**What and for whom**
- A hybrid jet-electric heavy-lift drone for a service company that builds and maintains its own field equipment.
- It carries slung cargo and rescue gear to sites that vehicles can't reach, in short hops from a trailer.
- Volume: 20 a year.

**Lift**
- Payload: 400 kg, slung under the craft.
- At least 4 minutes of hover with full payload.
- Wanted: total thrust of 1.5 times the weight with full payload.
- Dry mass, with batteries but without fuel and cargo: 250 kg at most.

**Size**
- Ready to fly: within 4.0 x 4.0 m.
- Stowed on the trailer: within 2.5 x 2.0 m and 1.5 m high, with nothing taken off the craft.

**What it must mate with**
- Loads hang on a master link to EN 1677-4, 13 mm bar, 60 mm wide inside.
- A rescue stretcher of 2,134 x 610 x 184 mm must slide under the landed craft.

**Landing**
- The load is set down first. Normal sink rate is 0.5 m/s.
- A landing at 1.0 m/s must leave no lasting bend.

**Environment**
- Rain, rough ground, 0 to 30 °C.

**Safety**
- No single failed wire or switch may drop the load or prevent its release.
- The load can also be released by hand without power.
- The craft can be stopped by a button on board and by radio.

**Field service**
- Batteries can be charged in place or exchanged.
- An engine can be exchanged with hand tools.

# The design

**What the brief asks of the lift**

I size at the brief's limits: 250 kg dry, 400 kg of cargo and about 45 kg of fuel make 695 kg, or 6.82 kN. The main load on the structure is the lift of each arm. The cargo hook carries 400 x 9.81 = 3,924 N.

**Design decisions**

1. **Rotors steer, jets add steady lift.** A turbojet answers its throttle slowly, so the electric rotors do all the balancing. Four pairs at 1,210 N give 4.84 kN. Six jets of 492 N, tilted 5°, add 2.94 kN, which makes 7.78 kN. Four jets would give 6.80 kN against 6.73 kN of weight without the two engines, which is no reserve. Eight would give 4.84 + 3.92 = 8.76 kN against 6.91 kN with two more engines. That is only 1.27 times the weight, so stronger jets are needed either way, and six are fewer to service.

2. **Coaxial pairs on four arms.** Eight single rotors of 1,194 mm in a ring need a ring radius of 597 / sin 22.5° = 1,560 mm, so at best 2 x (1,560 x cos 22.5° + 597) = 4.08 m across, over the limit. Four pairs measure 3.50 x 3.32 m over the discs. The price is that each lower rotor works in its partner's wash.

3. **Direct drive.** At full load each pair gives (6.82 - 2.94) / 4 = 0.97 kN. Scaled from 42 N m at full thrust, that takes about 34 N m a motor, against 35 rated. At 0.222 N m/A this is 153 A, within the 200 A of packs, fuses and controllers. The 3% left below the motors' rating rests on a scaled torque, so torque and heat have to be measured over a 4-minute run. A gearbox would add eight wearing units for torque that the motor already has. Two ball bearings carry each shaft.

4. **Arms fold about upright pins.** Fixed arms can't meet the stowed width. With a level hinge axis, the lock would have to hold the whole 1,210 x 0.73 = 883 N m of lift moment. About an upright pin, lift can't fold the arm, and the pin and its ears share the bending with the lock. The arms swing 85° toward the middle, and the rotors stay on, parked by thumb screws.
   - Each arm is a carbon tube, 100 mm outside and 94 inside. At the root clamp's mouth it sees 1,210 x 565 / 21,200 = 32 MPa.
   - The ears sit 108 mm apart on the pin. If the pin alone took the bending, each would carry 8.2 kN. Bronze bushes turn on stainless journals, so the aluminium pin doesn't wear.
   - Two captive M12 screws draw a lug onto a post. I estimate that at 87 N m they keep it shut up to 1,350 N m, 1.53 times the load. M10 would reach only 930 N m, 5% over the load; M12 grips 84.3 / 58 = 1.45 times as hard. The steel inserts, 16 mm outside, leave at least 3.1 mm of the post beside them. At about 40 kN a screw, their threads wedge that wall with 40,000 x tan 30° / (π x 16 x 15) x 8 / 3.1 = 79 MPa, against about 240 at yield. Washers of 25.4 mm spread the force on the cast lug.
   - The same post stops the folded arm. A cone-point screw pins the arm in either position.

5. **A closed box carries everything.** An open tube frame would still need enclosures for fuel and batteries. Instead, 1.5 mm flanks and floor, 1 mm decks, four 10 mm bulkheads and two 12 mm end frames make a box that is stiff in twist. Each end frame ties two arms together, so their opposed moments meet in one plate.

6. **Jets beside the middle, nozzles outward.** Three stand on each side at x = 0 and ±302, so they barely upset the balance. The tilt carries their exhaust away from the load and costs 0.4% of lift. Folded lattice brackets of 4 mm sheet hold them by two band clamps each.

7. **The hook under the centre.** A milled beam spans the two inner bulkheads. Taken as a central load on free ends, it sees 3,924 x 292 / 4 = 286 N m, or about 60 MPa. The load's seat is on the craft's centre line, and the 90 mm throat takes the link's 60 + 2 x 13 = 86 mm.

8. **Two ways to release, two switches to fire.** Either of two coils trips the hook. Each has its own supply, with an arming and a firing switch in series. A hand lever needs no power. The stop button and two radio receivers open two separate stop loops.

9. **Fuel inboard, batteries outboard.** Two tanks of about 28 l flank the middle bay, behind stainless firewalls. Sixteen packs of 44.4 V and 27 Ah hold 19.2 kWh. Four minutes at 34 N m and no more than 3,600 rpm take under 6.9 kWh at the shafts. Foam combs leave 6 mm between the packs of a row, and a fan in each hatch draws air through.

10. **Skids on rubber.** Each side is one bent tube, 45 x 4 mm, whose legs rock in rubber bushes. A rigid socket would pass the landing shock straight to the bulkheads.

11. **Leads that fold.** Power and signal leads pass a rubber grommet beside the hinge and snake inside the tube. The snaking gives the slack that folding draws out. Fuel lines leave the flanks under the eaves.

**How 20 craft a year are made**

- Hull sheet, brackets, trays and hinge plates: laser-cut and folded 5052, which bends without cracking at these radii.
- Bulkheads and end frames: laser-cut 6061 plate, drilled and tapped in jigs. Threads sit in edges and faces, so no welding softens the plate.
- Root sleeves and pods: lost-wax A356, with machined bores and faces. Milling these ribbed clamps from solid would cut away most of the block.
- Lock posts, saddles, sockets and cargo beam: milled 6061.
- Journals, bushes, hinge pins and the skid bolts' sleeves: turned.
- Bezels, roof gussets and cowls: printed PA12, with no tooling.
- Tanks: rotomoulded HDPE. Avionics cover: thermoformed ASA.
- Bought: motors, controllers, rotors, turbojets, packs, carbon tubes, cargo release, valves and electronics.

**From floor to roof**

1. Join floor, cargo beam, bulkheads, firewalls, end frames and tank rails, then the equipped flanks.
2. Add jet brackets, corner angles, trays, lock posts and hinge plates.
3. Fit skids, release, tanks and switchgear; close the decks, fit the avionics shelf and seal the seams.
4. Clamp in the jets. Pin the finished arms, then torque the pin nuts.
5. Fit end panels, packs, hatches, rotors and roof.

For service, eight quarter-turn studs free the roof and four free each hatch. Packs lift out through the hatches, and the fuel filter unscrews from below.

**Against the brief**

- 400 kg payload: to be flown. By calculation the craft hovers with it, with thrust 1.14 times the weight on charged packs. On drained packs I expect about 7.3 kN, or 1.07 times. At 30 °C the air is 5% thinner than at 15 °C, which leaves at most 7.3 x 0.95 = 6.9 kN, or 1.02 times. That is too little for gusts and steering, so the stronger jets below are needed for this too.
- Thrust of 1.5 times the weight: **missed** at full load. It is reached up to about 200 to 230 kg of cargo. If a jet fails, its opposite must be throttled too, which leaves 6.8 kN at best. With full load, no rotor or jet may fail. The jets must grow to about 1 kN each: with 4.36 kN from the rotors on drained packs, (1.5 x 6.82 - 4.36) / 6 = 0.98 kN. Their weight, their fuel, the extra thrust they need for 30 °C and the hover after any one failure have to be worked out.
- 4 minutes of hover: fuel lasts 56 / 10.8 = 5.2 minutes with the present jets. The new ones must hover throttled back: at full thrust they would burn about 10.8 x 0.98 / 0.492 = 21.5 l/min and empty the tanks in 2.6 minutes. Throttled turbojets burn more for each newton, and 4 minutes allow 56 / 4 = 14 l/min, so what the new ones burn in the hover has to be measured. Battery heat is the weak spot, because the fans can't match a loaded hover. On a warm day the pack monitors may call for an early landing. They only warn, early enough to land: the packs' protection parts nothing but the charge port, so it can't cut a pack off in the air. But a master switch left on can drain packs for good, and nothing parts a short between the packs and their string's fuse. Both stay open: each pack needs a fuse at its terminal, and the converters a low-voltage cut-off that works only on the ground. How hot the packs get in 4 minutes has to be worked out from their resistance, then tested at 30 °C.
- Dry mass: estimated at 215 kg; to be weighed. Packs, motors and turbojets alone are 70 + 29 + 28 = 127 kg, so structure and leads could bring it close to the limit. At the same thrust for their weight, the new jets weigh 28 x 0.98 / 0.492 = 56 kg, which makes 243 kg and puts the limit at risk.
- Ready to fly: met, 3.50 x 3.32 m.
- Stowed: met with the present jets, about 2.27 x 1.77 m and 1.31 m high, with nothing removed. The parked blades pass them by only 20 mm, and jets of twice the thrust are about 1.4 times as thick, so whether the arms still fold beside them has to be worked out. Unlocking takes two hex keys; locking also takes a torque wrench, for the 87 N m.
- Master link: met, 86 mm in a 90 mm throat.
- Stretcher: met with the present skids. They leave over 1,070 mm of width at its height, and the release's lowest point is 708 mm above ground. Each skid must therefore move inward by less than (1,070 - 610) / 2 = 230 mm.
- Landing at 0.5 and 1.0 m/s: **missed** while the skids stand in the jets' exhaust, which can soften them. I estimate that the cold tube yields at 1.3 m/s and 265 kg, but the edges of its bolt holes may yield locally before that, so the stress there has to be worked out. With the new jets the craft lands at up to 250 + 45 = 295 kg, which lowers the estimate to 1.3 x √(265 / 295) = 1.23 m/s. To be drop-tested at that mass, with the skids in their new position.
- Rain: decks are sealed and hatches stand on raised coamings. To be tested.
- Rough ground and cold: to be tested. A weak spot is heat: the axes of the jets' exhaust pass only 40 to 45 mm outside the skid tubes' centre lines, so the spreading exhaust strikes the tubes. Their temperature must be measured there. Hot aluminium softens and a skid could fold, so the tubes must move inward, out of the exhaust; how far, and what that costs against tipping, has to be worked out.
- Single faults and hand release: met by the layout of the release's circuit, but **missed** in the drives. At full load one broken motor lead stops a rotor and brings the load down, until the jets are stronger. Even those answer slowly, so how far the load sinks before they take over has to be worked out. Each fault is to be tried. The flight controller works both channels, so if it dies, only the hand lever is left. In the air the craft then falls too, as nothing else steers it, so a second controller that can take over steering and release has to be worked out.
- Stop by button and radio: met by the circuit's layout, to be tried on the ground. Both loops must open, so the flight controller checks each before it allows a start. But the button on the rear panel is reached through a gap of only 2 x (1,064 - 597) = 934 mm between turning rotors. It must be made to work from outside the discs, for example by a stiff rod that folds for stowing, because a loose cord could be drawn into the rotors.
- Batteries and engines: met. Packs charge through flank sockets or lift out; an engine leaves after two clamps, its fuel line and its leads.
- 20 a year: the chosen processes suit it; shop capacity is to be confirmed.

The model below doesn't yet have the new jets and skid position, the packs' fuses, the converters' cut-off, the second flight controller or the stop button's reach from outside. All of these hold up its release.

design.py (build123d, millimetres) builds the pieces and their assembly, and ends with product, the parts list, where each made piece names the folder of its shop programs. Its other words: bodies: what moves as one, the first standing still; joins: how the copies of a body hold; joints: a tree, each at 0 in the pose drawn; after: joints that move first; holds_by: the pair that keeps a setting, or hand, or load; stops: copies that meet at the end of a range; cables: drawn only; order: each copy with the way it comes from, and how far; show: about six seconds of the product at work; comes_out: pulls right out; carries: the load of its use; yearly: how many are made in a year; spec: the ratings, loads, sizes and flows of such a product; drives: what moves each axis; tools: tool points with their payload; balances: it walks, flies, swims or balances. Part 1 of 5:

FILE: design.py
"""Hybrid jet-electric heavy-lift multirotor: eight rotors on four folding arms, six lift turbojets."""
import math

from build123d import *


# ---------------------------------------------------------------- sizes
# Body. Heights are measured from the plane of the arms.
MID = 1015
HALF_W, HALF_H = 240, 190
SKIN, SKIN_BEND = 1.5, 2
FLANGE, END_FLANGE = 45, 26
FRAME_X, FRAME_T = 844, 12
NOSE_X = FRAME_X + FRAME_T
INNER_X, OUTER_X, BULK_T, CHORD = 151, 440, 10, 17  # bulkheads
IN_W, IN_H = HALF_W - SKIN, HALF_H - SKIN
BAR = 14  # width of the bulkheads' ties and struts, which run between these points
TIE, STRUT = [(30, -138), (IN_W - CHORD + BAR / 2, IN_H - CHORD + BAR / 2)], [(163, -155), (0, IN_H - CHORD + BAR / 2)]
TONGUE_W = HALF_W - FLANGE - 0.5  # the bulkheads reach up and down between the flanks' flanges
# Floor and decks close the hull to a box against twist. They lap the flanges, and are narrower between the hinge plates
LAP_W, LAP_X, FLOOR_W, COVER_T = 222, (-525, -295, 295, 525), 186.5, 1
DECK_X, FIREWALL_T, BEAD_W, BEAD_H = INNER_X - 7, 0.4, 3, 2
# The packs pass an opening in each deck. Its hatch shuts on a raised coaming, and carries the bay's fan under a cowl
HATCH_X, HATCH_L, HATCH_W, HATCH_SKIRT, HATCH_PLAY, COAMING_W, COAMING_T = 717, 218, 230, 6.5, 1.5, 11, 5
GASKET_T, GASKET_GAP = 3, 2  # sponge gaskets, free and squeezed
BAY_FAN_X, BAY_FAN_W, BAY_FAN_H, BAY_FAN_BORE, BAY_FAN_PITCH = 675, 92, 38, 88, 82.5
BAY_FAN_RIB_D, BAY_FAN_WEB = 9, 2
COWL_X, COWL_W, COWL_H, COWL_WALL, COWL_DAM = (605, 622, 726), 140, 44, 2, 10  # its eave, its dam and its back
STUD_D, STUD_REACH, STUD_LEAD, CATCH_D, CATCH_PITCH, CATCH_L = 4, 7, 4, 8, 1, 8  # quarter-turn studs hold roof and hatches; their receptacles
BAY_X = OUTER_X + BULK_T / 2 + FIREWALL_T
FLANGE_Y = 212  # line of the screws through the flanks' flanges
FLANK_SCREW_Z = (-85, 15, 150)
FLOOR_SCREW_Y = (-150, -60, 60, 150)
END_SCREW_Y, END_SCREW_Z = 225, (-135, -45, 45, 135)
GROMMET_X, GROMMET_Z, GROMMET_D = 775, 0, 60
POWER_D, PAIR, SIGNAL_Z, LOCK_LEAD = 11, 6.5, 17, (19, 15)  # the leads of an arm in the grommet
HOSE_D, HOSE_HOLE, HOSE_Z, PUMP_PORT_X = 6, 12, 176, 15  # a jet's fuel line and harness leave the flank under the eave

# End panels
BRACE_W, BRACE_H, BRACE_T, INSERT_T = 221, 175, 1.5, 1.5
BEZEL_W, BEZEL_H, BEZEL_WIDE, BEZEL_T, BEZEL_R, LAP = 242, 197, 26, 17, 10, 8
BEZEL_SCREW_Y, BEZEL_SCREW_Z = 227, 181

# Arm hinges. On an arm, u runs outward from the pin and v toward the nearer end of the body.
PIN_X, PIN_Y, ARM_ANGLE, ARM_L, FOLD = 788, 432, 60, 730, 85
PIN_D, PIN_PLAY, PIN_AF, PIN_HEAD, PIN_BORE, PIN_END, JOURNAL_D = 45, 0.05, 60, 20, 36, 90, 50
PIN_WASHER, PIN_NUT_H = (55, 3), 13
PLATE_T, PLATE_BEND, PLATE_SLOPE, PLATE_TIP_Z = 8, 16, 48, 70
PLATE_X, PLATE_TAIL, PLATE_IN_Y, PLATE_KNEE_Y = 590, 545, FLOOR_W + 0.5, 272
DECK_Z = HALF_H + PLATE_T
WING_Y, WING_SCREW_Y, WING_SCREW_S = 345, (200, 245), (38, 82)
ANGLE_X, ANGLE_L, ANGLE_T, ANGLE_BEND, ANGLE_PITCH = 700, 190, 6, 9, 80  # corner angles
ANGLE_SCREW_X, ANGLE_SCREW_Z = 31, 150
ANGLE_TOP, ANGLE_SIDE, ANGLE_TONGUE = 40, 37, (45, 52)
EAR_IN, EAR_OUT, COLLAR_U, COLLAR_V, COLLAR_T = 49, 59, 45, 58, 10
BUSH_D, BUSH_PRESS, BUSH_FLANGE, END_FLOAT, THRUST_D, THRUST_T = 56, 0.08, 68, 0.1, 64, 1.4
FOLD_U, FOLD_V, SEAT_D, SEAT_HOLE, CONE_L = -38, -27, 11, 4, 2.5  # the cone-point screw that pins an arm, open or folded, and its seats
LOCK_U, LOCK_V, LOCK_Z, LUG_T, LUG_V, LUG_Z, LUG_NOTCH, LOCK_SEAT_D = -32, 72, 27, 22, 90, 50, 18, 26
LOCK_L, LOCK_THREAD, LOCK_WAIST, LUG_COLLAR = 40, 14, 9.4, 5  # a captive lock screw, and the tapped collar that keeps it in the lug
LINER_D, LOCK_LINER_D, LINER_PITCH, LINER_L, SWITCH_GAP = 14, 16, 1.5, 15, 1.2  # steel threads for the screws that are undone at every fold
STOP_V, POST_DEEP, POST_Z, POST_SCREW_Y, POST_SCREW_Z = 60, 44, 58, 333.5, 28
DOWEL_D, DOWEL_L, DOWEL_Z = 10, 24, 48  # spring pins that take the arm's bending from post to wing

# Arms and pods
TUBE_D, TUBE_WALL, TUBE_FROM, TUBE_TO = 100, 3, 50, 600
TUBE_PLAY, KEY_W, KEY_T, KEY_PLAY = 0.1, 16, 2.5, 0.1  # a key in the lower slit of each clamp clocks the tube and keeps it in
SLEEVE_D, RING_D, RING_L, THROAT_D, SLIT = 108, 118, 7, 92, 3
FIN_W, FIN_Z, CLAMP_Z, RIB_W, CAST_R = 22, 68, 60, 6, 1.5
ROOT_END, ROOT_CLAMP_U = 165, (110, 146)
POD_H, POD_WALL, POD_RECESS, POD_END, POD_CLAMP_X = 53, 6, 3, -272, (-250, -185)
POD_CORNERS = [(83, 48), (0, 96), (-105, 58)]
POD_SCREWS, PILLAR_R = [(75, 43), (0, 87), (-80, 58)], 6.5
MOTOR_PLATE_T = 5
MOTOR_Z = POD_H + MOTOR_PLATE_T
MOTOR_D, MOTOR_H, MOTOR_PCD, SHAFT_D, SLOTS, POLES = 151.5, 90, 90, 25, 36, 40
HUB_D, HUB_T, HUB_PCD, PILOT_D, WASHER_D, WASHER_T = 64, 14, 44, 12, 60, 4
ESC_L, ESC_W, ESC_H, ESC_X, ESC_EAR_Y, ESC_EAR_T, PHASE_X = 96, 52, 50, -12, 33, 4, 58
# Each controller's fan draws air down the arm and blows it through the fins; it leaves by slots under the motor
FAN_W, FAN_L, FAN_Z, BAFFLE_T, AIR_R, AIR_W, AIR_ARC, AIR_ANGLES = 40, 31, 23, 8, 68.5, 13, 22, (60, 117, 180, 243, 300)
ESC_POWER, ESC_SIGNAL = (33, 17), (23, 33)  # its sockets, beside and above the arm's axis
PARK_X, PARK_D, PARK_H, PARK_L, BELL_Z = -84.5, 24, 5, 14, 13  # a flat thumb screw, backed up against the motor's bell, holds a stowed rotor
# Blade stations: radius, chord, pitch angle, thickness, leading edge forward, leading edge up
BLADE = [(22, 44, 0, 11, 22, 6), (45, 52, 3, 11, 26, 8), (75, 62, 10, 11, 30, 11), (100, 86, 22, 11, 35, 12), (130, 110, 27, 11, 39, 12),
         (175, 114, 24, 10, 41, 12), (240, 103, 18, 9, 39, 12), (320, 87, 14, 7, 34, 12), (410, 71, 11, 6, 28, 12), (500, 56, 9, 5, 21, 12),
         (560, 46, 8, 4, 16, 12), (582, 42, 8, 4, 13, 11), (592, 32, 8, 4, 6, 4), (597, 12, 8, 3, -6, -10)]
UPPER_ANGLE, LOWER_ANGLE = (158, 94, 41, 91), (148, 23, 146, 130)

# Roof
ROOF_T, ROOF_BEND, ROOF_RISE = 1, 3, 96
RIDGE_X, RIDGE_Y, EAVE_X, EAVE_Y, GABLE_X, GABLE_Y = 364, 135, 548, 246, 852, 184
VALLEY_X, SEAM_X = 585, 610
VENTS, VENT_W = 7, 10
WINDOW_D, WINDOW_RIM, MAST_H = 110, 10, 70  # the satellite receivers stand on masts under flush plastic windows
GUSSET_WALL, GUSSET_LEDGE, GUSSET_FOOT = 3, 24, 4
GUSSET_STUDS, SIDE_SCREW_AT, END_SCREW_AT = [(594, 212), (745, 195)], (0.16, 0.5, 0.84), [0.09 + 0.16 * k for k in range(6)]

# Turbojets. Along an engine, s runs up from the nozzle's mouth.
JET_PITCH, JET_Y, JET_Z, JET_S, JET_TILT, JET_D, JET_L = 302, 531, 13, 238, 5, 175, 419
BAND_S, BAND_W, BAND_T = (191, 284), 20, 0.8
SADDLE_RISE, SADDLE_BACK, SADDLE_FOOT, SADDLE_W, SADDLE_SCREW_X = 10, 104, 14, 92, 32
BRACKET_T, BRACKET_BEND, BRACKET_NOSE, BRACKET_ROOT, BRACKET_W = 4, 5, 52, 110, 149
BRACKET_SCREW_X, BRACKET_SCREW_Z = OUTER_X - JET_PITCH, (-160, 102)
YOKE_L, YOKE_BRIDGE, YOKE_T = 42, 8, 12
PUMP_Z, PUMP_SIZE, PUMP_SCREW_X = 30, (150, 34, 76), 60

# Skids: the corners of one half, from its end under the belly to the raised middle
SKID_D, SKID_WALL, SKID_BEND, SKID_TRACK, SKID_LEAN, SOCKET_DROP = 45, 4, 110, 590, 11, 34
SKID_TOP = MID - HALF_H - SKIN - SOCKET_DROP
SKID_HALF = [(OUTER_X, 45, SKID_TOP), (OUTER_X, 245, SKID_TOP)] + [
    (x, SKID_TRACK - (z - SKID_D / 2) * math.tan(math.radians(SKID_LEAN)), z)
    for x, z in ((640, 635), (840, 175), (686, SKID_D / 2), (413, SKID_D / 2), (257, 172))]
# A leg rocks in two rubber bushes. With them the skids, while cold, take 1.3 m/s of sink at 265 kg before the tube yields; the craft lands at 0.5 m/s, its load set down first
SOCKET_Y, SOCKET_L, SOCKET_W, SOCKET_BOLT_Y, SOCKET_BORE, SOCKET_BEVEL = 120, 140, 2 * SOCKET_DROP, (97, 115, 133), 60, 16
SKID_BUSH_L, SKID_BUSH_BORE, SKID_BUSH_RIM, SKID_BOLT_HOLE = 40, 44, (65, 3), 12
# Each socket bolt, at 10 N m, clamps the socket's upper wall through a sleeve, whose flange carries the lower wall
CRUSH_D, CRUSH_HOLE, CRUSH_FLANGE, CRUSH_SEAT, SOCKET_TAP = 10, 10.2, (16, 3), 3.5, 20

# Inside, all
BEAM_W, BEAM_H, BEAM_FLOOR, BEAM_WALL, BEAM_END, RELEASE_SCREW_X = 50, 50, 6, 4, 24, (-100, -40, 40, 100)
BEAM_SCREWS = [(-14, 36), (14, 36), (0, 18)]
LATCH_X, LATCH_Z, LATCH_OPEN = -35, -88, 70
PAD_T, PAD_L, TRAY_PAD_Y, WAIST_Z = 8, 180, 90, (-65, 65)  # the sponge pads are drawn as squeezed; the tanks' take up 3 of scatter either way
TANK_BAY = OUTER_X - INNER_X - BULK_T
TANK_L, TANK_W, TANK_WALL, TANK_GROOVE, TOP_GROOVE_Y = TANK_BAY - 2 * PAD_T, 330, 3, 10, 72
TANK_X, TANK_TOP = (INNER_X + OUTER_X) / 2, HALF_H - PAD_T
RAIL_T, RAIL_Y, RAIL_Z, RAIL_FLANGE, RAIL_SCREW_Y, RAIL_SCREW_Z, RAIL_PAD_X = 1.2, TANK_W / 2 + PAD_T, (150, 187), 25, (186, 200), 180, 88
BOSS_D, BOSS_FLANGE, BOSS_T, BOSS_L, BOSS_THREAD, BOSS_HOLE, COLLAR_D = 26, 36, 2.5, 12, 20, 60, 76  # no boss can reach the edge of its hole in floor or deck
# The outlet faces the middle bay, the vent and the sender stand upright in the top, and the tank is filled and drained from below
BOSS_Z, TOP_BOSS_X, FILL_AT = 140, (0, 80), (60, 55)
VALVE_L, VENT_L, SENDER_L, PROBE_D, PROBE_GAP = 38, 30, 20, 6, 5
VENT_AT, VENT_LOOP = (185, 210), 262  # where a vent's hose passes deck and flange, and the top of its loop
PACK_L, PACK_W, PACK_H, PACK_GAP, DIVIDER_T = 192, 86, 132, 0.5, 6
COMB_T, COMB_RISE, COMB_TOOTH, COMB_X, INLET = 10, 6, 15, (16, 176), (120, 10)  # the packs stand on combs, so that air passes under and between them
TERMINAL_X, TERMINAL_Y, TERMINAL_SIZE, LOOM_X = 50, 20, (24, 64, 16), 81  # a pack's power socket, and its socket for charging and monitoring
TRAY_L, TRAY_W, TRAY_H, TRAY_T, TRAY_SCREW_Y, TRAY_SCREW_Z = FRAME_X - BAY_X, 375, 70, 1.2, (-158, -30, 30, 158), 11
TRAY_X, WEB_W, WEB_T, WEB_Z = FRAME_X - TRAY_L / 2, 25, 1.5, 50
PANEL_W, PANEL_Z, PANEL_T, PANEL_SCREWS = 346, (12, 188), 10, [(-73, 30), (73, 30), (-120, 180), (120, 180)]
STRING_Y, CONTACTOR_Z, FUSE_Z, CONTACTOR_EAR, FUSE_EAR = (-135, -45, 45, 135), 135, 52, 33, 21
PANEL_WINDOWS, PANEL_WINDOW_R = [*[(y, 95, 60, 38) for y in STRING_Y], (0, 163, 170, 30)], 12  # middle, width and height
GEAR_EAR_T, CONTACTOR_H, CONTACTOR_STUD, FUSE_H, FUSE_STUD, LINK_W, LINK_T = 6, 56, 14, 24, 22, 20, 3
BRANCH_Y, BRANCH_Z, BRANCH_SIZE, BRANCH_EAR = (0, 90), 56, (16, 60, 30), 37
HOOD_W, HOOD_Z, HOOD_GAP, HOOD_T = 304, (18, 186), 75, 2
HOOD_SCREWS = [(y, z) for y in (-105, 105) for z in (27, 166)]
SHELF_T, SHELF_L, SHELF_W = 2.5, 344, 408
# The avionics cover, inside: it follows the roof's slopes, and its leads leave by a low tunnel at each end
LID_L, LID_W, LID_H, LID_SHOULDER, LID_RIDGE_W, LID_DRAFT, LID_R, LID_FOOT_R = 314, 380, 86, 45, 272, 4, 12, 3
LID_SHEET, LID_T, LID_SCREW_X, LID_SCREW_Y, LID_SEAL_W, TUNNEL_H = 2, 1.3, (-130, -45, 45, 130), 198.5, 11, 14
BOARD_L, BOARD_W, BOARD_T, SPACER_H = 150, 236, 1.6, 8
BOARD_SCREWS = [(x, y) for x in (-47, 47) for y in (-85, -33, 33, 85)]
ENTRY_L, ENTRY_W, ENTRY_BORES, ENTRY_PITCH, SHELF_ENTRY_X, DECK_ENTRY_X = 208, 16, 20, 10, 112, 563  # strips that seal and grip the leads
# Cased units on the avionics shelf: length, width, height, places
CASES = {"Flight controller": (95, 55, 32, [(45, 158)]), "Radio": (80, 36, 18, [(-85, 158)]), "Stop receiver": (70, 36, 18, [(52, -158), (-52, -158)]),
         "Satellite receiver": (44, 44, 16, [(-112, 0), (112, 0)])}
CASE_EAR, CASE_EAR_T = 7, 3
# Converters inside each flank, which cools them, in the battery bay: length, width, height, place
CONVERTERS = {"Turbine converter": (140, 58, 34, (-620, 55)), "Avionics converter": (100, 50, 26, (-620, -65))}
# Flanged units: place, the hole that each looks or reaches through, its height inside and its nose outside
BELLY = {"Camera": ([(90, -95)], 24, 36, 12), "Radio antenna": ([(-50, 158)], 30, 20, 14), "Stop antenna": ([(50, -158), (-50, -158)], 30, 20, 14),
         "Header tank": ([(0, 90)], 36, 150, 45)}
SIDE = {"Master switch": (-510, 55, 30, 45, 20), "Charge socket": (-510, -45, 34, 40, 20)}  # on each flank, for the packs behind it
SERVICE = {"Arming key": (-45, 128, 22, 45, 10), "Stop button": (45, 128, 41, 45, 28)}  # on the rear panel, reached between the rear rotors' discs
UNIT_SCREW_X, RELEASE_LEAD, VENT_DRAIN, LEAD_HOLE = 26, (70, 78), (115, 160), 20  # the release's leads and the tanks' vents pass the floor
LIDAR_SIZE, LIDAR_Y, LIDAR_SCREW = (32, 40, 36), 340, (326, 11)  # on the rear left wing, where it sees past a slung load or a stretcher
# Sockets on the hub board, given for its front left quarter, and the bore of the entry strip that each one's lead takes
PORTS = {"coils": (63, 108, 85), "lock": (63, 91, 75), "lower motor": (63, 74, 65), "upper motor": (63, 56, 55), "turbine supply": (63, 36, 45), "packs": (63, 36, 45),
         "supply": (63, 20, 35), "fan": (63, 20, 35), "button": (42, 6, 25), "key": (63, 6, 15), "end jet": (30, 65, 65), "middle jet": (30, 45, 45), "tank": (30, 45, 45),
         "release": (30, 28, 25), "radio": (0, 29, None), "flight controller": (24, 104, None), "stop receiver": (24, 104, None)}

PITCH = {3: 0.5, 4: 0.7, 5: 0.8, 6: 1, 8: 1.25, 10: 1.5, 12: 1.75}
CLEAR = {3: 3.4, 4: 4.5, 5: 5.5, 6: 6.6, 8: 9, 10: 11, 12: 13.5}
WEDGE = {5: (5.4, 9, 1.8), 12: (13, 25.4, 3.4)}  # wedge-locking washers: bore, outside, thickness
SUNK_D, CLINCH_HOLE = 18, 5.4
X, Y, Z = Vector(1, 0, 0), Vector(0, 1, 0), Vector(0, 0, 1)
UP, DOWN = (Align.CENTER, Align.CENTER, Align.MIN), (Align.CENTER, Align.CENTER, Align.MAX)
BOTH = (-1, 1)


# ---------------------------------------------------------------- features
def tan(angle):
    return math.tan(math.radians(angle))


def polar(radius, angle):
    return radius * math.cos(math.radians(angle)), radius * math.sin(math.radians(angle))


def spots(points, way):
    """Places for holes and their screws: each on a face, with its z pointing out of the metal."""
    return [Plane(origin=p, z_dir=way).location for p in points]


def raised(places, by):
    return [p * Pos(0, 0, by) for p in places]


def on(frames, places):
    return [frame * p for frame in frames for p in places]


def holes(places, d, depth):
    with Locations(*places):
        Cylinder(d / 2, depth, align=DOWN, mode=Mode.SUBTRACT)


def blind_threads(places, d, depth):
    holes(places, d, depth)
    holes(places, d - PITCH[d], depth + 2 * PITCH[d])


def mirrored(half):
    """A whole outline from the half that lies above its first axis."""
    return [*half, *[(a, -b) for a, b in half[::-1] if b]]


def normal(points):
    return sum((a.cross(b) for a, b in zip(points, points[1:] + points[:1])), Vector()).normalized()


def clipped(points, origin, way):
    """What is left of an outline on the side of origin that way points to."""
    kept = []
    for a, b in zip(points, points[1:] + points[:1]):
        p, q = (a - origin).dot(way), (b - origin).dot(way)
        if p > -1e-7:
            kept.append(a)
        if p * q < 0 and min(abs(p), abs(q)) > 1e-7:
            kept.append(a + (b - a) * (p / (p - q)))
    return kept


def window(corners, bar, radius):
    """The opening that is left between bars of that width along a convex outline."""
    corners = points = [Vector(p) for p in corners]
    for a, b in zip(corners, corners[1:] + corners[:1]):
        inward = normal(corners).cross(b - a).normalized()
        points = clipped(points, a + inward * (bar / 2), inward)
    face = Face(Wire.make_polygon(points))
    return face.fillet_2d(radius, face.vertices())


def windows(outlines, bar, radius, depth, way=None, floor=0):
    """Cuts openings to that depth on both sides of their plane; floor rounds the bottom of a recess."""
    for face in [window(o, bar, radius) for o in outlines]:
        step = Vector(way or face.normal_at()) * depth
        cut = Solid.extrude(face.translate(-step), step * 2)
        ends = [e for f in cut.faces().filter_by(Axis((0, 0, 0), face.normal_at())) for e in f.edges()]
        add(cut.fillet(floor, ends) if floor else cut, mode=Mode.SUBTRACT)


def turned(profile, mode=Mode.ADD):
    """Revolves an outline of (radius, height) or (radius, height, corner radius) about z."""
    face = Face(Wire.make_polygon([(p[0], 0, p[1]) for p in profile]))
    for p in profile:
        if len(p) == 3:
            face = face.fillet_2d(p[2], [face.vertices().sort_by_distance((p[0], 0, p[1]))[0]])
    revolve(face, Axis.Z, mode=mode)


def folded(t, r, *panels):
    """Sheet t thick, bent at inside radius r. Each panel is an outline on one side of the sheet, and is bent up from an earlier one
    along the edge that they share. The metal lies behind the first outline as it runs anticlockwise. A fourth number rounds a corner."""
    drawn = [[Vector(p[:3]) for p in panel] for panel in panels]
    flats, bends = list(drawn), []
    for k in range(1, len(drawn)):
        j, a, e, same = next((j, a, (b - a).normalized(), (d - c).dot(b - a) > 0)
                             for j in range(k) for a, b in zip(drawn[j], drawn[j][1:] + drawn[j][:1])
                             for c, d in zip(drawn[k], drawn[k][1:] + drawn[k][:1])
                             if all((p - a).cross((b - a).normalized()).length < 1e-4 for p in (c, d)))
        if same:
            drawn[k] = flats[k] = drawn[k][::-1]
        n = normal(drawn[j])
        out, onward = e.cross(n), e.cross(normal(drawn[k]))
        angle, convex = out.get_angle(onward), onward.dot(n) < 0
        back = (r + t * convex) * tan(angle / 2)
        flats[j], flats[k] = clipped(flats[j], a - out * back, -out), clipped(flats[k], a + onward * back, onward)
        bends.append((j, k, a - out * back, a + onward * back, e, n, out, angle, convex))
    solids = []
    for panel, flat in zip(panels, flats):
        face = Face(Wire.make_polygon(flat))
        for p in panel:
            if len(p) == 4:
                face = face.fillet_2d(p[3], [face.vertices().sort_by_distance(p[:3])[0]])
        solids.append(Solid.extrude(face, normal(flat) * -t))
    for j, k, start, end, e, n, out, angle, convex in bends:
        spans = [[(p - o).dot(e) for p in flats[i] if (p - o).cross(e).length < 1e-4] for i, o in ((j, start), (k, end))]
        a, b = start + e * max(map(min, spans)), start + e * min(map(max, spans))
        axis = Axis(a - n * (r + t), n.cross(out)) if convex else Axis(a + n * r, out.cross(n))
        solids.append(Solid.revolve(Face(Wire.make_polygon([a, b, b - n * t, a - n * t])), angle, axis))
    return solids[0].fuse(*solids[1:], tol=1e-4).clean()


def facet(*corners):
    """The plane through three corners of the roof, facing up."""
    n = normal([Vector(p) for p in corners])
    return Plane(origin=corners[0], z_dir=n * math.copysign(1, n.Z))


# ---------------------------------------------------------------- frames and hole patterns
BODY = Pos(0, 0, MID)
HALVES = [BODY, BODY * Rot(0, 0, 180)]  # front and rear, or right and left
CORNERS = [(1, 1), (1, -1), (-1, -1), (-1, 1)]
CORNER_NAMES = ["front left", "front right", "rear right", "rear left"]
QUARTERS = [BODY, BODY * Rot(180, 0, 0), BODY * Rot(0, 0, 180), BODY * Rot(0, 180, 0)]
HEADINGS = [ARM_ANGLE, -ARM_ANGLE, 180 + ARM_ANGLE, 180 - ARM_ANGLE]
ARMS = [Pos(a * PIN_X, b * PIN_Y, MID) * Rot(0, 0, h) for (a, b), h in zip(CORNERS, HEADINGS)]
HINGE = Pos(PIN_X, PIN_Y) * Rot(0, 0, ARM_ANGLE) * Rot(180, 0, 0)  # x is u, y is v
HINGES = on(QUARTERS, [HINGE])
PODS = on(ARMS, [Pos(ARM_L, 0)])
FLIP = Rot(180, 0, 0)
MOTORS = on(PODS, [Pos(0, 0, MOTOR_Z), FLIP * Pos(0, 0, MOTOR_Z)])  # upper, lower
ROTORS = [m * Rot(0, 0, way * (angle - h)) for k, h in enumerate(HEADINGS)
          for m, way, angle in zip(MOTORS[2 * k:], (1, -1), (UPPER_ANGLE[k], LOWER_ANGLE[k]))]
SPIN = [1, -1, -1, 1, 1, -1, -1, 1]  # anticlockwise from above
JET_X = (-JET_PITCH, 0, JET_PITCH)
STATIONS = on(HALVES, [Pos(x, -HALF_W) for x in JET_X])
JET = Pos(0, HALF_W - JET_Y, JET_Z) * Rot(-JET_TILT, 0, 0) * Pos(0, 0, -JET_S)  # seen from its station on the flank
JETS = on(STATIONS, [JET])
SADDLES = [JET * Pos(0, 0, BAND_S[0]) * Rot(0, 180, 0), JET * Pos(0, 0, BAND_S[1])]

BULK_SIDE_TAPS = [s for b in BOTH for s in spots([(0, b * IN_W, z) for z in FLANK_SCREW_Z], Y * b)]
BULK_FLANGE_TAPS = [s for c in BOTH for s in spots([(0, b * FLANGE_Y, c * IN_H) for b in BOTH], Z * c)]
COVER_TAPS, FLOOR_TAPS = (spots([(0, y, c * HALF_H) for y in FLOOR_SCREW_Y], Z * c) for c in (1, -1))
SOCKET_TAPS = spots([(0, b * y, -HALF_H) for b in BOTH for y in SOCKET_BOLT_Y], -Z)
RAIL_TAPS = spots([(BULK_T / 2, b * y, c * RAIL_SCREW_Z) for b, c in CORNERS for y in RAIL_SCREW_Y], X)
RAIL_HOLES = [s for a in BOTH for s in spots([(a * (TANK_BAY / 2 - RAIL_T), y, RAIL_SCREW_Z) for y in RAIL_SCREW_Y], -X * a)]
BRACKET_TAPS = [s for b in BOTH for s in spots([(0, b * IN_W, z) for z in BRACKET_SCREW_Z], Y * b)]
BEAM_HOLES = spots([(BULK_T / 2, y, z - HALF_H) for y, z in BEAM_SCREWS], X)
PANEL_TAPS = spots([(BULK_T / 2, y, z) for y, z in PANEL_SCREWS], X)
TRAY_TAPS = spots([(BULK_T / 2, y, TRAY_SCREW_Z - HALF_H) for y in TRAY_SCREW_Y], X)

WING_KNEE = PLATE_KNEE_Y - PLATE_T * tan(PLATE_SLOPE / 2)
DOWNHILL = Vector(0, *polar(1, -PLATE_SLOPE))
WING_SPOTS = (spots([(FRAME_T / 2, y, HALF_H) for y in WING_SCREW_Y], Z)
              + spots([Vector(FRAME_T / 2, WING_KNEE, HALF_H) + DOWNHILL * s for s in WING_SCREW_S], X.cross(DOWNHILL)))


def reflected(places, b, c):
    """The same holes on the other side (b = -1), or underneath (c = -1)."""
    flip = lambda v: Vector(v.X, b * v.Y, c * v.Z)
    return [spots([flip(p.position)], flip(Plane(p).z_dir))[0] for p in places]


WING_TAPS = [s for b in BOTH for c in BOTH for s in reflected(WING_SPOTS, b, c)]
FRAME_FLOOR_TAPS, FRAME_DECK_TAPS = (on([Pos(FRAME_T / 2, 0)], taps) for taps in (FLOOR_TAPS, COVER_TAPS))
LIDAR_TAPS = spots([(FRAME_T, -LIDAR_SCREW[0], c * LIDAR_SCREW[1]) for c in BOTH], X)
FRAME_FLANK_TAPS = spots([(0, b * END_SCREW_Y, z) for b in BOTH for z in END_SCREW_Z], -X)
FRAME_TRAY_TAPS = spots([(0, y, TRAY_SCREW_Z - HALF_H) for y in TRAY_SCREW_Y], -X)
BEZEL_SCREWS = [(j * BEZEL_SCREW_Y / 2, k * BEZEL_SCREW_Z / 2) for j in range(-2, 3) for k in range(-2, 3) if 2 in (abs(j), abs(k))]
BEZEL_TAPS = spots([(FRAME_T, y, z) for y, z in BEZEL_SCREWS], X)
POST_HOLES, DOWEL_HOLES = (spots([(FRAME_T, b * POST_SCREW_Y, c * z) for b in BOTH for c in BOTH], X) for z in (POST_SCREW_Z, DOWEL_Z))

FROM_PIN = Pos(-PIN_X, -PIN_Y)
PLATE_M6 = on([FROM_PIN], spots([(ANGLE_X + a * ANGLE_PITCH, FLANGE_Y, DECK_Z) for a in BOTH], Z)
              + raised(on([Pos(FRAME_X, 0)], WING_SPOTS), PLATE_T))
PLATE_M8 = on([FROM_PIN], spots([(ANGLE_X, FLANGE_Y, DECK_Z)], Z))
PLATE_M14 = spots([(FROM_PIN * HINGE * Pos(FOLD_U, FOLD_V, -PLATE_TIP_Z)).position], Z)
PLATE_CATCHES = on([FROM_PIN], spots([(x, y, DECK_Z) for x, y in GUSSET_STUDS], Z))
ANGLE_TAPS = (spots([(a * ANGLE_PITCH, FLANGE_Y - IN_W, 0) for a in BOTH], Z)
              + spots([(a * ANGLE_SCREW_X, 0, ANGLE_SCREW_Z - IN_H) for a in BOTH], Y))
ANGLE_HOLE = spots([(0, FLANGE_Y - IN_W, 0)], Z)

POST = Pos(LOCK_U, STOP_V)
LOCK_TAPS = spots([(0, LOCK_V - STOP_V, c * LOCK_Z) for c in BOTH], X)
LINER_TAP, LINER_DRILL = LINER_L + 2, LINER_L + 5
POST_TAPS, POST_DOWELS = (on([(HINGE * POST).inverse()], spots([(FRAME_X, POST_SCREW_Y, c * z) for c in BOTH], X)) for z in (POST_SCREW_Z, DOWEL_Z))
EAR_HOLES = on([Pos(), Rot(0, 0, FOLD)], [s for c in BOTH for s in spots([(FOLD_U, FOLD_V, c * EAR_OUT)], Z * c)])
LUG_HOLES = spots([(LOCK_U + LUG_T, LOCK_V, c * LOCK_Z) for c in BOTH], X)
ROOT_CLAMPS = spots([(u, -FIN_W / 2, c * CLAMP_Z) for u in ROOT_CLAMP_U for c in BOTH], -Y)
POD_CLAMPS = spots([(x, -FIN_W / 2, c * CLAMP_Z) for x in POD_CLAMP_X for c in BOTH], -Y)
MOTOR_FEET = [polar(MOTOR_PCD / 2, 45 + 90 * k) for k in range(4)]
HUB_SCREWS = [polar(HUB_PCD / 2, 30 + 60 * k) for k in range(6)]
ESC_TAPS = spots([(ESC_X, b * ESC_EAR_Y, -MOTOR_PLATE_T) for b in BOTH], -Z)
PARK_TAP = spots([(PARK_X, 0, 0)], Z)
KEY_U = ROOT_CLAMP_U[0], ARM_L + POD_CLAMP_X[1]
SADDLE_TAPS = spots([(a * SADDLE_SCREW_X, SADDLE_BACK, -(BAND_W + SADDLE_FOOT) / 2) for a in BOTH], Y)
BEAM_L = 2 * INNER_X - BULK_T
BEAM_TAPS = [s for a in BOTH for s in spots([(a * BEAM_L / 2, y, z) for y, z in BEAM_SCREWS], X * a)]
SOCKET_HOLES = spots([(0, y - SOCKET_Y, -SOCKET_W) for y in SOCKET_BOLT_Y], -Z)
SWITCHGEAR = [(y + b * ear, z) for y in STRING_Y for ear, z in ((CONTACTOR_EAR, CONTACTOR_Z), (FUSE_EAR, FUSE_Z)) for b in BOTH]
BRANCH_SCREWS = [(y, BRANCH_Z + c * BRANCH_EAR) for y in BRANCH_Y for c in BOTH]
CASE_TAPS = spots([(x + a * (length / 2 + CASE_EAR), y, SHELF_T) for length, _, _, places in CASES.values() for x, y in places for a in BOTH], Z)
MAST_TAPS, RECEIVERS = CASE_TAPS[-4:], CASES["Satellite receiver"][3]
YOKE_TAPS = spots([(a * (INNER_X - BRACKET_SCREW_X), 0, 0) for a in BOTH], -Y)
SPACER_TAPS = spots([(x, y, SHELF_T) for x, y in BOARD_SCREWS], Z)
BELLY_SCREWS = [(x + a * UNIT_SCREW_X, y) for places, *_ in BELLY.values() for x, y in places for a in BOTH]
SIDE_UNIT_SCREWS, SERVICE_SCREWS = ([(x + a * UNIT_SCREW_X, y) for x, y, *_ in units.values() for a in BOTH] for units in (SIDE, SERVICE))
SIDE_UNIT_SCREWS += [(x + a * (length / 2 - 10), z) for length, _, _, (x, z) in CONVERTERS.values() for a in BOTH]
HOSE_HOLES = [(x + a * PUMP_PORT_X, HOSE_Z) for x in JET_X for a in BOTH]
LAP_SCREWS = [(x, b * FLANGE_Y) for x in LAP_X for b in BOTH]
FLOOR_LEADS = [(a * x, a * y) for x, y in (RELEASE_LEAD, VENT_DRAIN) for a in BOTH]
HATCH_STUDS = [(HATCH_X + a * 80, b * (HATCH_W / 2 - 6)) for a, b in CORNERS]
COAMING_SCREWS = [(HATCH_X + a * x, b * y) for a, b in CORNERS for x, y in (((HATCH_L + COAMING_W) / 2, 70), (55, (HATCH_W + COAMING_W) / 2))]
BAY_FAN_SCREWS = [(BAY_FAN_X + a * BAY_FAN_PITCH / 2, b * BAY_FAN_PITCH / 2) for a, b in CORNERS]
LID_SCREWS = [(x, b * LID_SCREW_Y) for x in LID_SCREW_X for b in BOTH]
LID_TAPS = spots([(x, y, SHELF_T) for x, y in LID_SCREWS], Z)

# The roof's corners at the front left, from the top of the hinge plates
APEX, EAVE, GABLE, VALLEY = Vector(RIDGE_X, RIDGE_Y, ROOF_RISE), Vector(EAVE_X, EAVE_Y, 1.5), Vector(GABLE_X, GABLE_Y, 1.5), Vector(VALLEY_X, GABLE_Y, 0)
SIDE_SLOPE, END_SLOPE = facet(APEX, EAVE, EAVE - X), facet(APEX, GABLE, GABLE - Y)
SIDE_SCREWS = spots([APEX + (EAVE - APEX) * f - X * 17 for f in SIDE_SCREW_AT], SIDE_SLOPE.z_dir)
END_SCREWS = spots([APEX + (GABLE - APEX) * f - Y * 13 for f in END_SCREW_AT], END_SLOPE.z_dir)
ROOF_SCREWS = on([Pos(), Rot(0, 0, 180)], [s for b in BOTH for s in reflected(SIDE_SCREWS + END_SCREWS, b, 1)])


# ---------------------------------------------------------------- body
def make_flank():
    long, high = FRAME_X - 2 * (SKIN + SKIN_BEND), HALF_H - 2 * (SKIN + SKIN_BEND)
    across = lambda points: spots([(x, 0, z) for x, z in points], -Y)
    bulkheads = [a * x for a in BOTH for x in (INNER_X, OUTER_X)]
    feet = [(x + a * BRACKET_SCREW_X, z) for x in JET_X for a in BOTH for z in BRACKET_SCREW_Z]
    with BuildPart() as flank:
        add(folded(SKIN, SKIN_BEND, [(-FRAME_X, 0, -HALF_H), (FRAME_X, 0, -HALF_H), (FRAME_X, 0, HALF_H), (-FRAME_X, 0, HALF_H)],
                   *[[(-long, 0, z), (long, 0, z), (long, FLANGE, z, 3), (-long, FLANGE, z, 3)] for z in (-HALF_H, HALF_H)],
                   *[[(x, 0, -high), (x, 0, high), (x, END_FLANGE, high, 3), (x, END_FLANGE, -high, 3)] for x in (-FRAME_X, FRAME_X)]))
        holes(across([(x, z) for x in bulkheads for z in FLANK_SCREW_Z]), CLEAR[5], SKIN)
        holes(across(feet), CLEAR[6], SKIN)
        holes(across([(a * ANGLE_X + b * ANGLE_SCREW_X, c * ANGLE_SCREW_Z) for a in BOTH for b in BOTH for c in BOTH]), CLEAR[6], SKIN)
        holes(across([(x + a * PUMP_SCREW_X, PUMP_Z) for x in JET_X for a in BOTH]), CLEAR[4], SKIN)
        holes(across([(a * GROMMET_X, GROMMET_Z) for a in BOTH]), GROMMET_D, SKIN)
        holes(across(HOSE_HOLES), HOSE_HOLE, SKIN)
        holes(across(SIDE_UNIT_SCREWS), CLEAR[4], SKIN)
        holes(spots([(-VENT_AT[0], HALF_W - VENT_AT[1], HALF_H)], Z), HOSE_HOLE + 4, SKIN)  # clears the deck's grommet
        for x, z, d, *_ in SIDE.values():
            holes(across([(x, z)]), d, SKIN)
        for c in BOTH:
            along = lambda places: spots([(x, HALF_W - FLANGE_Y, c * HALF_H) for x in places], Z * c)
            holes(along(bulkheads), CLEAR[5], SKIN)
            holes(along(LAP_X), CLINCH_HOLE, SKIN)
            holes(along([a * ANGLE_X + b * ANGLE_PITCH for a in BOTH for b in BOTH]), CLEAR[6], SKIN)
            holes(along([-ANGLE_X, ANGLE_X]), CLEAR[8], SKIN)
            holes(spots([(c * FRAME_X, HALF_W - END_SCREW_Y, z) for z in END_SCREW_Z], X * c), CLEAR[5], SKIN)
    return flank.part


def lapped(start, end):
    """Half the outline of a sheet that lies on both flanges, and goes on between the hinge plates as far as end."""
    return [(start, LAP_W), (PLATE_TAIL - 0.5, LAP_W), (PLATE_TAIL - 0.5, FLOOR_W), (end, FLOOR_W)]


def pierce(*patterns):
    """Round holes in a sketch: each pattern is a diameter and its places."""
    for d, points in patterns:
        with Locations(*points):
            Circle(d / 2, mode=Mode.SUBTRACT)


def make_floor():
    front = lapped(0, NOSE_X)[1:]
    with BuildPart() as floor:
        with BuildSketch() as outline:
            Polygon(*mirrored([*[(-x, y) for x, y in front[::-1]], *front])[::-1], align=None)
            fillet(outline.vertices(), 2)
            pierce((CLEAR[5], [(a * x, y) for a in BOTH for x in (INNER_X, FRAME_X + FRAME_T / 2) for y in FLOOR_SCREW_Y]),
                   (CLEAR[5], [(a * x, b * FLANGE_Y) for a, b in CORNERS for x in (INNER_X, OUTER_X)]),
                   (CLEAR[6], [(a * OUTER_X, s.position.Y) for a in BOTH for s in SOCKET_TAPS]),
                   (CLEAR[8], [(x, 0) for x in RELEASE_SCREW_X]), (CLEAR[4], BELLY_SCREWS + LAP_SCREWS), (LEAD_HOLE, FLOOR_LEADS),
                   (BOSS_HOLE, [(a * (TANK_X + FILL_AT[0]), a * FILL_AT[1]) for a in BOTH]), *[(d, places) for places, d, *_ in BELLY.values()])
            # Vents and drains beside the tanks
            with Locations(*[(a * TANK_X, b * (RAIL_Y + 10)) for a, b in CORNERS]):
                SlotOverall(160, 10, mode=Mode.SUBTRACT)
            # Air inlets and drains under the packs
            with Locations(*[(a * TRAY_X + x, y + b * 15) for a, b in CORNERS for x in ROW_X for y in PACK_Y]):
                SlotOverall(*INLET, mode=Mode.SUBTRACT)
        extrude(amount=SKIN)
    return floor.part


def make_deck():
    """Shuts a tank's bay and a battery bay against the rain from the roof's vents, and holds the tank down."""
    with BuildPart() as deck:
        with BuildSketch() as outline:
            Polygon(*mirrored(lapped(DECK_X, NOSE_X))[::-1], align=None)
            fillet(outline.vertices(), 2)
            pierce((CLEAR[5], [(x, y) for x in (INNER_X, OUTER_X) for y in (-FLANGE_Y, *FLOOR_SCREW_Y, FLANGE_Y)]),
                   (CLEAR[5], [(FRAME_X + FRAME_T / 2, y) for y in FLOOR_SCREW_Y]), (CLEAR[4], [p for p in LAP_SCREWS if p[0] > 0] + COAMING_SCREWS),
                   (BOSS_HOLE, [(TANK_X + x, 0) for x in TOP_BOSS_X]), (HOSE_HOLE, [VENT_AT]))
            with Locations((DECK_ENTRY_X, 0)):
                SlotOverall(ENTRY_L, ENTRY_W, rotation=90, mode=Mode.SUBTRACT)
            with Locations((HATCH_X, 0)):
                RectangleRounded(HATCH_L, HATCH_W, 10, mode=Mode.SUBTRACT)
        extrude(amount=COVER_T)
    return deck.part


def make_seam_sealant():
    """A bead along one side: over the edges of shelf and decks, and into their gaps to the hinge plates."""
    seam = [(0, SHELF_W / 2), (DECK_X, SHELF_W / 2), *lapped(DECK_X, NOSE_X - BEAD_W)]
    sheets = [make_deck(), Pos(0, 0, COVER_T) * make_avionics_shelf(), Pos(PIN_X, PIN_Y, -HALF_H) * make_hinge_plate()]
    with BuildPart() as bead:
        for (x, y), (u, v) in zip(seam, seam[1:]):
            with Locations(((x + u) / 2, (y + v) / 2)):
                Box(abs(u - x) + 2 * BEAD_W, abs(v - y) + 2 * BEAD_W, BEAD_H, align=UP)
        add(sheets, mode=Mode.SUBTRACT)
        mirror(about=Plane.YZ)
    return bead.part


def hatch_rim():
    with Locations((HATCH_X, 0)):
        RectangleRounded(HATCH_L + 2 * COAMING_W, HATCH_W + 2 * COAMING_W, 10 + COAMING_W)
        RectangleRounded(HATCH_L, HATCH_W, 10, mode=Mode.SUBTRACT)


def make_coaming():
    """Stiffens the deck's opening, and stands above the water on the deck."""
    with BuildPart() as coaming:
        with BuildSketch() as rim:
            hatch_rim()
            with Locations(*HATCH_STUDS):
                Circle(CATCH_D + 1)
            fillet([v for v in rim.vertices() if any((Vector(v) - Vector(p)).length < CATCH_D + 2 for p in HATCH_STUDS)], 3)
            pierce((4, COAMING_SCREWS), (CATCH_D, HATCH_STUDS))
        extrude(amount=COAMING_T)
    return coaming.part


def make_hatch_gasket():
    with BuildPart() as gasket:
        with BuildSketch():
            hatch_rim()
        extrude(amount=-GASKET_T)
    return gasket.part


def make_battery_hatch():
    """Its skirts shed the rain outside the coaming."""
    x, y = (size / 2 + COAMING_W + HATCH_PLAY + COVER_T for size in (HATCH_L, HATCH_W))
    top, low, gap = COVER_T, COVER_T - HATCH_SKIRT, 4 * COVER_T
    with BuildPart() as hatch:
        add(Pos(HATCH_X, 0) * folded(COVER_T, COVER_T, [(-x, -y, top), (x, -y, top), (x, y, top), (-x, y, top)],
                                     *[[(gap - x, b * y, top), (x - gap, b * y, top), (x - gap, b * y, low), (gap - x, b * y, low)] for b in BOTH],
                                     *[[(a * x, gap - y, top), (a * x, y - gap, top), (a * x, y - gap, low), (a * x, gap - y, low)] for a in BOTH]))
        holes(spots([(*p, top) for p in HATCH_STUDS + BAY_FAN_SCREWS], Z), CLEAR[4], COVER_T)
        holes(spots([(BAY_FAN_X, 0, top)], Z), BAY_FAN_BORE, COVER_T)
    return hatch.part


def make_fan_cowl():
    """Follows the roof, so that drips run off its back. The air leaves by its high end, under an eave and over a dam."""
    eave, dam, back = COWL_X
    side = lambda end, less: [(eave, 0), (end, 0), (end, COWL_H - less - (end - eave) * (APEX.Z - GABLE.Z) / (GABLE_X - RIDGE_X)), (eave, COWL_H - less)]
    with BuildPart() as cowl:
        with BuildSketch(Plane.XZ):
            Polygon(*side(back, 0), align=None)
        block = extrude(amount=COWL_W / 2, both=True)
        with BuildSketch(Plane.XZ):
            Polygon(*side(back - COWL_WALL, COWL_WALL), align=None)
        extrude(amount=COWL_W / 2 - COWL_WALL, both=True, mode=Mode.SUBTRACT)
        with Locations((dam, 0)):
            Box(COWL_WALL, COWL_W, COWL_DAM, align=UP)
        with Locations(*BAY_FAN_SCREWS):
            Cylinder(5, COWL_H, align=UP)
        add(block, mode=Mode.INTERSECT)
        holes(spots(BAY_FAN_SCREWS, -Z), 5, 9)
    return cowl.part


def hull_section():
    RectangleRounded(2 * IN_W, 2 * IN_H, 5)
    Rectangle(2 * TONGUE_W, 2 * HALF_H)


def make_firewall():
    """Lies on an outer bulkhead, between the fuel and the packs, under the screws of the tray and the power panel."""
    with BuildPart() as wall:
        with BuildSketch(Plane.YZ):
            hull_section()
            pierce((CLEAR[5], [(p.position.Y, p.position.Z) for p in PANEL_TAPS + TRAY_TAPS]))
        extrude(amount=FIREWALL_T)
    return wall.part


def bulkhead(openings):
    with BuildPart() as plate:
        with BuildSketch(Plane.YZ):
            hull_section()
        extrude(amount=BULK_T / 2, both=True)
        windows([[(0, y, z) for y, z in o] for o in openings], BAR, 12, BULK_T)
        blind_threads(BULK_SIDE_TAPS + BULK_FLANGE_TAPS + COVER_TAPS, 5, 12)
        holes(RAIL_TAPS, 4, BULK_T)
    return plate.part


def make_inner_bulkhead():
    """Its two ties carry the cargo beam to the flanks' upper edges."""
    (foot, sill), (y, z) = TIE
    with BuildPart() as plate:
        add(bulkhead([[(-y, z), (y, z), (foot, sill), (-foot, sill)]]))
        windows([[(0, b * y, z), (0, b * y, -z), (0, b * foot, -z), (0, b * foot, sill)] for b in BOTH], BAR, 2, BULK_T)  # small corners leave room for the yokes
        blind_threads(FLOOR_TAPS, 5, 12)
        with Locations(*BEAM_HOLES):
            CounterSinkHole(CLEAR[8] / 2, SUNK_D / 2, BULK_T, 90)
    return plate.part

def make_outer_bulkhead():
    """A strut and a stay from the two ends of each socket take the skids' bending to the top chord."""
    (foot, sill), (_, z), y, stay = *STRUT, IN_W - CHORD + 5, SOCKET_BOLT_Y[0]
    with BuildPart() as plate:
        add(bulkhead([[(0, z), (-stay, sill), (stay, sill)], *[[(0, z), (b * stay, sill), (b * foot, sill)] for b in BOTH],
                      *[[(0, z), (b * y, z), (b * y, sill), (b * foot, sill)] for b in BOTH]]))
        blind_threads(SOCKET_TAPS, 6, SOCKET_TAP)
        blind_threads(BRACKET_TAPS, 6, 13)
        holes(PANEL_TAPS + TRAY_TAPS, 5, BULK_T)
    return plate.part


def make_end_frame():
    """One plate ties both arms of an end together; its wings stand out as the corner lattices."""
    tip = HALF_H - (WING_Y - WING_KNEE) * tan(PLATE_SLOPE)
    y, z, bar = 222, 177, 254
    with BuildPart() as frame:
        with BuildSketch(Plane.YZ) as outline:
            Polygon(*mirrored([(WING_Y, tip), (WING_KNEE, HALF_H), (-WING_KNEE, HALF_H), (-WING_Y, tip)]), align=None)
            fillet(outline.vertices(), PLATE_BEND)
        extrude(amount=FRAME_T)
        windows([[(0, 0, 0), (0, b * y, z), (0, b * y, -z)] for b in BOTH] + [[(0, 0, 0), (0, y, c * z), (0, -y, c * z)] for c in BOTH], 12, 12, 2 * FRAME_T)
        lattice = [[(bar, -58), (bar, 58), (313, 0)], *[[(y, c * z) for y, z in o] for c in BOTH for o in (
            [(bar, 174), (bar, 108), (314, 108)], [(bar, 96), (bar, 82), (322, 82), (322, 96)], [(260, 70), (317, 70), (317, 14)])]]
        windows([[(0, b * y, z) for y, z in o] for b in BOTH for o in lattice], 0, 6, 2 * FRAME_T)
        blind_threads(WING_TAPS, 6, 14)
        blind_threads(FRAME_FLOOR_TAPS + FRAME_DECK_TAPS, 5, 12)
        holes(FRAME_FLANK_TAPS + FRAME_TRAY_TAPS, 5, FRAME_T)
        holes(BEZEL_TAPS, 4, FRAME_T)
        holes(LIDAR_TAPS, 4, FRAME_T)  # used at the rear only
        holes(POST_HOLES, CLEAR[6], FRAME_T)
        holes(DOWEL_HOLES, DOWEL_D, FRAME_T)
    return frame.part


def make_end_insert():
    with BuildPart() as insert:
        with BuildSketch(Plane.YZ):
            RectangleRounded(2 * BRACE_W, 2 * BRACE_H, 3)
        extrude(amount=INSERT_T)
    return insert.part


def make_service_panel():
    """Stands in the rear insert's place; key and button look through the upper window of the cross brace."""
    with BuildPart() as panel:
        add(make_end_insert())
        holes(spots([(INSERT_T, y, z) for y, z in SERVICE_SCREWS], X), CLEAR[4], INSERT_T)
        for y, z, d, *_ in SERVICE.values():
            holes(spots([(INSERT_T, y, z)], X), d, INSERT_T)
    return panel.part


def make_cross_brace():
    with BuildPart() as brace:
        with BuildSketch(Plane.YZ):
            RectangleRounded(2 * BRACE_W, 2 * BRACE_H, 3)
        extrude(amount=BRACE_T)
        windows([[(0, -42, c * 41), (0, 42, c * 41), (0, 198, c * 160), (0, -198, c * 160)] for c in BOTH], 0, 17, 2 * BRACE_T)
        windows([[(0, b * 68, c * 41), (0, b * 205, c * 41), (0, b * 205, c * 146)] for b in BOTH for c in BOTH], 0, 14, 2 * BRACE_T)
    return brace.part


def bezel(*ends):
    """A length of the rounded frame. Each end is a distance along a direction, and laps over (1) or under (-1) its neighbour at a shared screw."""
    with BuildPart() as length:
        with BuildSketch(Plane.YZ):
            RectangleRounded(2 * BEZEL_W, 2 * BEZEL_H, BEZEL_R + 2)
        extrude(amount=BEZEL_T)
        fillet(length.faces().sort_by(Axis.X)[-1].edges(), BEZEL_R)
        with BuildSketch(Plane.YZ):
            RectangleRounded(2 * (BEZEL_W - BEZEL_WIDE), 2 * (BEZEL_H - BEZEL_WIDE), 4)
        extrude(amount=BEZEL_T, mode=Mode.SUBTRACT)
        fillet(length.faces().sort_by(Axis.X)[-1].inner_wires()[0].edges(), 3)
        Box(2 * (BRACE_T + INSERT_T), 2 * BRACE_W + 1, 2 * BRACE_H + 1, mode=Mode.SUBTRACT)
        with BuildSketch(Plane.YZ):  # hollow from behind between its screws
            Rectangle(2 * (BEZEL_W - 4), 2 * (BEZEL_H - 4))
            Rectangle(2 * (BRACE_W + 3), 2 * (BRACE_H + 3), mode=Mode.SUBTRACT)
            with Locations(*BEZEL_SCREWS):
                Rectangle(26, 26, mode=Mode.SUBTRACT)
        extrude(amount=BEZEL_T - 5, mode=Mode.SUBTRACT)
        layer = BEZEL_T / 2 + 1
        for at, way, over in ends:
            for x, lap in ((0, -LAP), (layer, LAP)):
                with Locations(Plane(origin=X * x + way * (at + over * lap - 0.2), x_dir=X, z_dir=way)):
                    Box(layer, 600, 400, align=(Align.MIN, Align.CENTER, Align.MIN), mode=Mode.SUBTRACT)
        holes(spots([(BEZEL_T, y, z) for y, z in BEZEL_SCREWS], X), CLEAR[4], BEZEL_T)
    return length.part


def make_outer_bezel():
    return bezel((-BEZEL_SCREW_Z / 2, -Z, 1), (0, -Y, 1))


def make_inner_bezel():
    return bezel((-BEZEL_SCREW_Z / 2, -Z, -1), (0, Y, -1))


def make_side_bezel():
    return bezel((BEZEL_SCREW_Z / 2, Z, -1), (BEZEL_SCREW_Z / 2, -Z, 1), (0, -Y, 0))


# ---------------------------------------------------------------- corners
def make_hinge_plate(machined=True):
    """Lies on the body, slopes down along the wing and holds one end of the hinge pin."""
    run = (DECK_Z - PLATE_TIP_Z) / math.sin(math.radians(PLATE_SLOPE))
    slope = lambda x, s: tuple(Vector(x, PLATE_KNEE_Y, DECK_Z) + DOWNHILL * s)
    foot_x, foot_y, tip_y = 690, slope(0, run)[1], PIN_Y + 46
    root = [(PLATE_TAIL, PLATE_IN_Y, 6), (NOSE_X, PLATE_IN_Y, 3), (NOSE_X, PLATE_KNEE_Y), (PLATE_X, PLATE_KNEE_Y), (PLATE_X, HALF_W, 8), (PLATE_TAIL, HALF_W, 6)]
    tip = [(foot_x, foot_y), (NOSE_X, foot_y), (NOSE_X, foot_y + 12), (PIN_X + 33, tip_y, 40), (PIN_X - 28, tip_y, 40), (foot_x, foot_y + 12)]
    with BuildPart() as plate:
        add(FROM_PIN * folded(PLATE_T, PLATE_BEND, [(x, y, DECK_Z, *r) for x, y, *r in root],
                              [slope(PLATE_X, 0), slope(NOSE_X, 0), slope(NOSE_X, run), slope(foot_x, run), slope(foot_x, run - 14), slope(PLATE_X, 16)],
                              [(x, y, PLATE_TIP_Z, *r) for x, y, *r in tip]))
        bars = [[slope(625, 28), slope(826, 28), slope(697, 136)], [slope(832, 24), slope(832, 138), slope(697, 138)]]
        windows([[Vector(p) + FROM_PIN.position for p in o] for o in bars], 16, 8, 2 * PLATE_T)
        holes(spots([(0, 0, PLATE_TIP_Z)], Z), PIN_D, PLATE_T)
        if machined:
            with Locations((0, 0, PLATE_TIP_Z - PLATE_T)):
                Cone(PIN_D / 2 + 1, PIN_D / 2, 1, align=UP, mode=Mode.SUBTRACT)
        holes(PLATE_M6, CLEAR[6], PLATE_T)
        holes(PLATE_M8, CLEAR[8], PLATE_T)
        holes(PLATE_CATCHES, CATCH_D, PLATE_T)  # used in the upper plate only
        holes(PLATE_M14, LINER_D, PLATE_T)  # used in the lower plate only
    return plate.part


def make_mirrored_hinge_plate(machined=True):
    with BuildPart() as plate:
        add(mirror(make_hinge_plate(machined), Plane.XY, mode=Mode.PRIVATE))
    return plate.part


def make_corner_angle():
    half, (tongue, deep) = ANGLE_L / 2, ANGLE_TONGUE
    side = [(half, 0, 0), (half, 0, -ANGLE_SIDE, 5), (tongue + 10, 0, -ANGLE_SIDE, 5), (tongue, 0, -deep, 5)]
    with BuildPart() as angle:
        add(folded(ANGLE_T, ANGLE_BEND, [(-half, -ANGLE_TOP, 0, 5), (half, -ANGLE_TOP, 0, 5), (half, 0, 0), (-half, 0, 0)], [*side, *[(-x, *rest) for x, *rest in side[::-1]]]))
        holes(ANGLE_TAPS, 6, ANGLE_T)
        holes(ANGLE_HOLE, CLEAR[8], ANGLE_T)
    return angle.part


POST_FRONT = (FRAME_X - PIN_X - polar(LOCK_U, ARM_ANGLE)[0]) / polar(1, ARM_ANGLE)[1] - STOP_V
POST_SECTION = [(0, 0), (0, POST_FRONT), (-POST_DEEP, POST_FRONT + POST_DEEP / tan(ARM_ANGLE)), (-POST_DEEP, 0)]


def make_lock_post():
    """The open arm's lug meets its front, the folded arm's ears its inner side."""
    with BuildPart() as post:
        with BuildSketch():
            Polygon(*POST_SECTION, align=None)
        extrude(amount=POST_Z, both=True)
        holes(LOCK_TAPS, LOCK_LINER_D, LINER_TAP)
        holes(LOCK_TAPS, LOCK_LINER_D - LINER_PITCH, LINER_DRILL)
        holes(LOCK_TAPS, 8, POST_DEEP)  # a switch looks at each screw's tip from behind
        blind_threads(POST_TAPS, 6, 15)
        holes(POST_DOWELS, DOWEL_D, DOWEL_L - FRAME_T + 2)
    return post.part


PIN_SHOULDER, PIN_RELIEF, PIN_CAP = PLATE_TIP_Z - 0.5, 3.15, 4


def make_hinge_pin():
    """Its nut is torqued, and draws both plates onto the two journals; the plates' own screws are tightened after it."""
    r = (PIN_D - PIN_PLAY) / 2
    with BuildPart() as pin:
        with BuildSketch(Plane.XY.offset(PLATE_TIP_Z)):
            RegularPolygon(PIN_AF / 2, 6, major_radius=False)
        extrude(amount=PIN_HEAD)
        top = PLATE_TIP_Z + PIN_HEAD
        turned([(PIN_AF / 2 - 1, top), (PIN_AF / 2 + 8, top - 9 * tan(30)), (PIN_AF / 2 + 8, top)], Mode.SUBTRACT)
        turned([(0, PLATE_TIP_Z), (r, PLATE_TIP_Z), (r, -PIN_SHOULDER), (r - 1.2, -PIN_SHOULDER), (r - 1.2, -PIN_SHOULDER - PIN_RELIEF),
                (r, -PIN_SHOULDER - PIN_RELIEF), (r, 1.2 - PIN_END), (r - 1.2, -PIN_END), (0, -PIN_END)])
        holes(spots([(0, 0, -PIN_END)], -Z), PIN_BORE, PIN_END + top - PIN_CAP)
    return pin.part


JOURNAL_L = PLATE_TIP_Z - PLATE_T
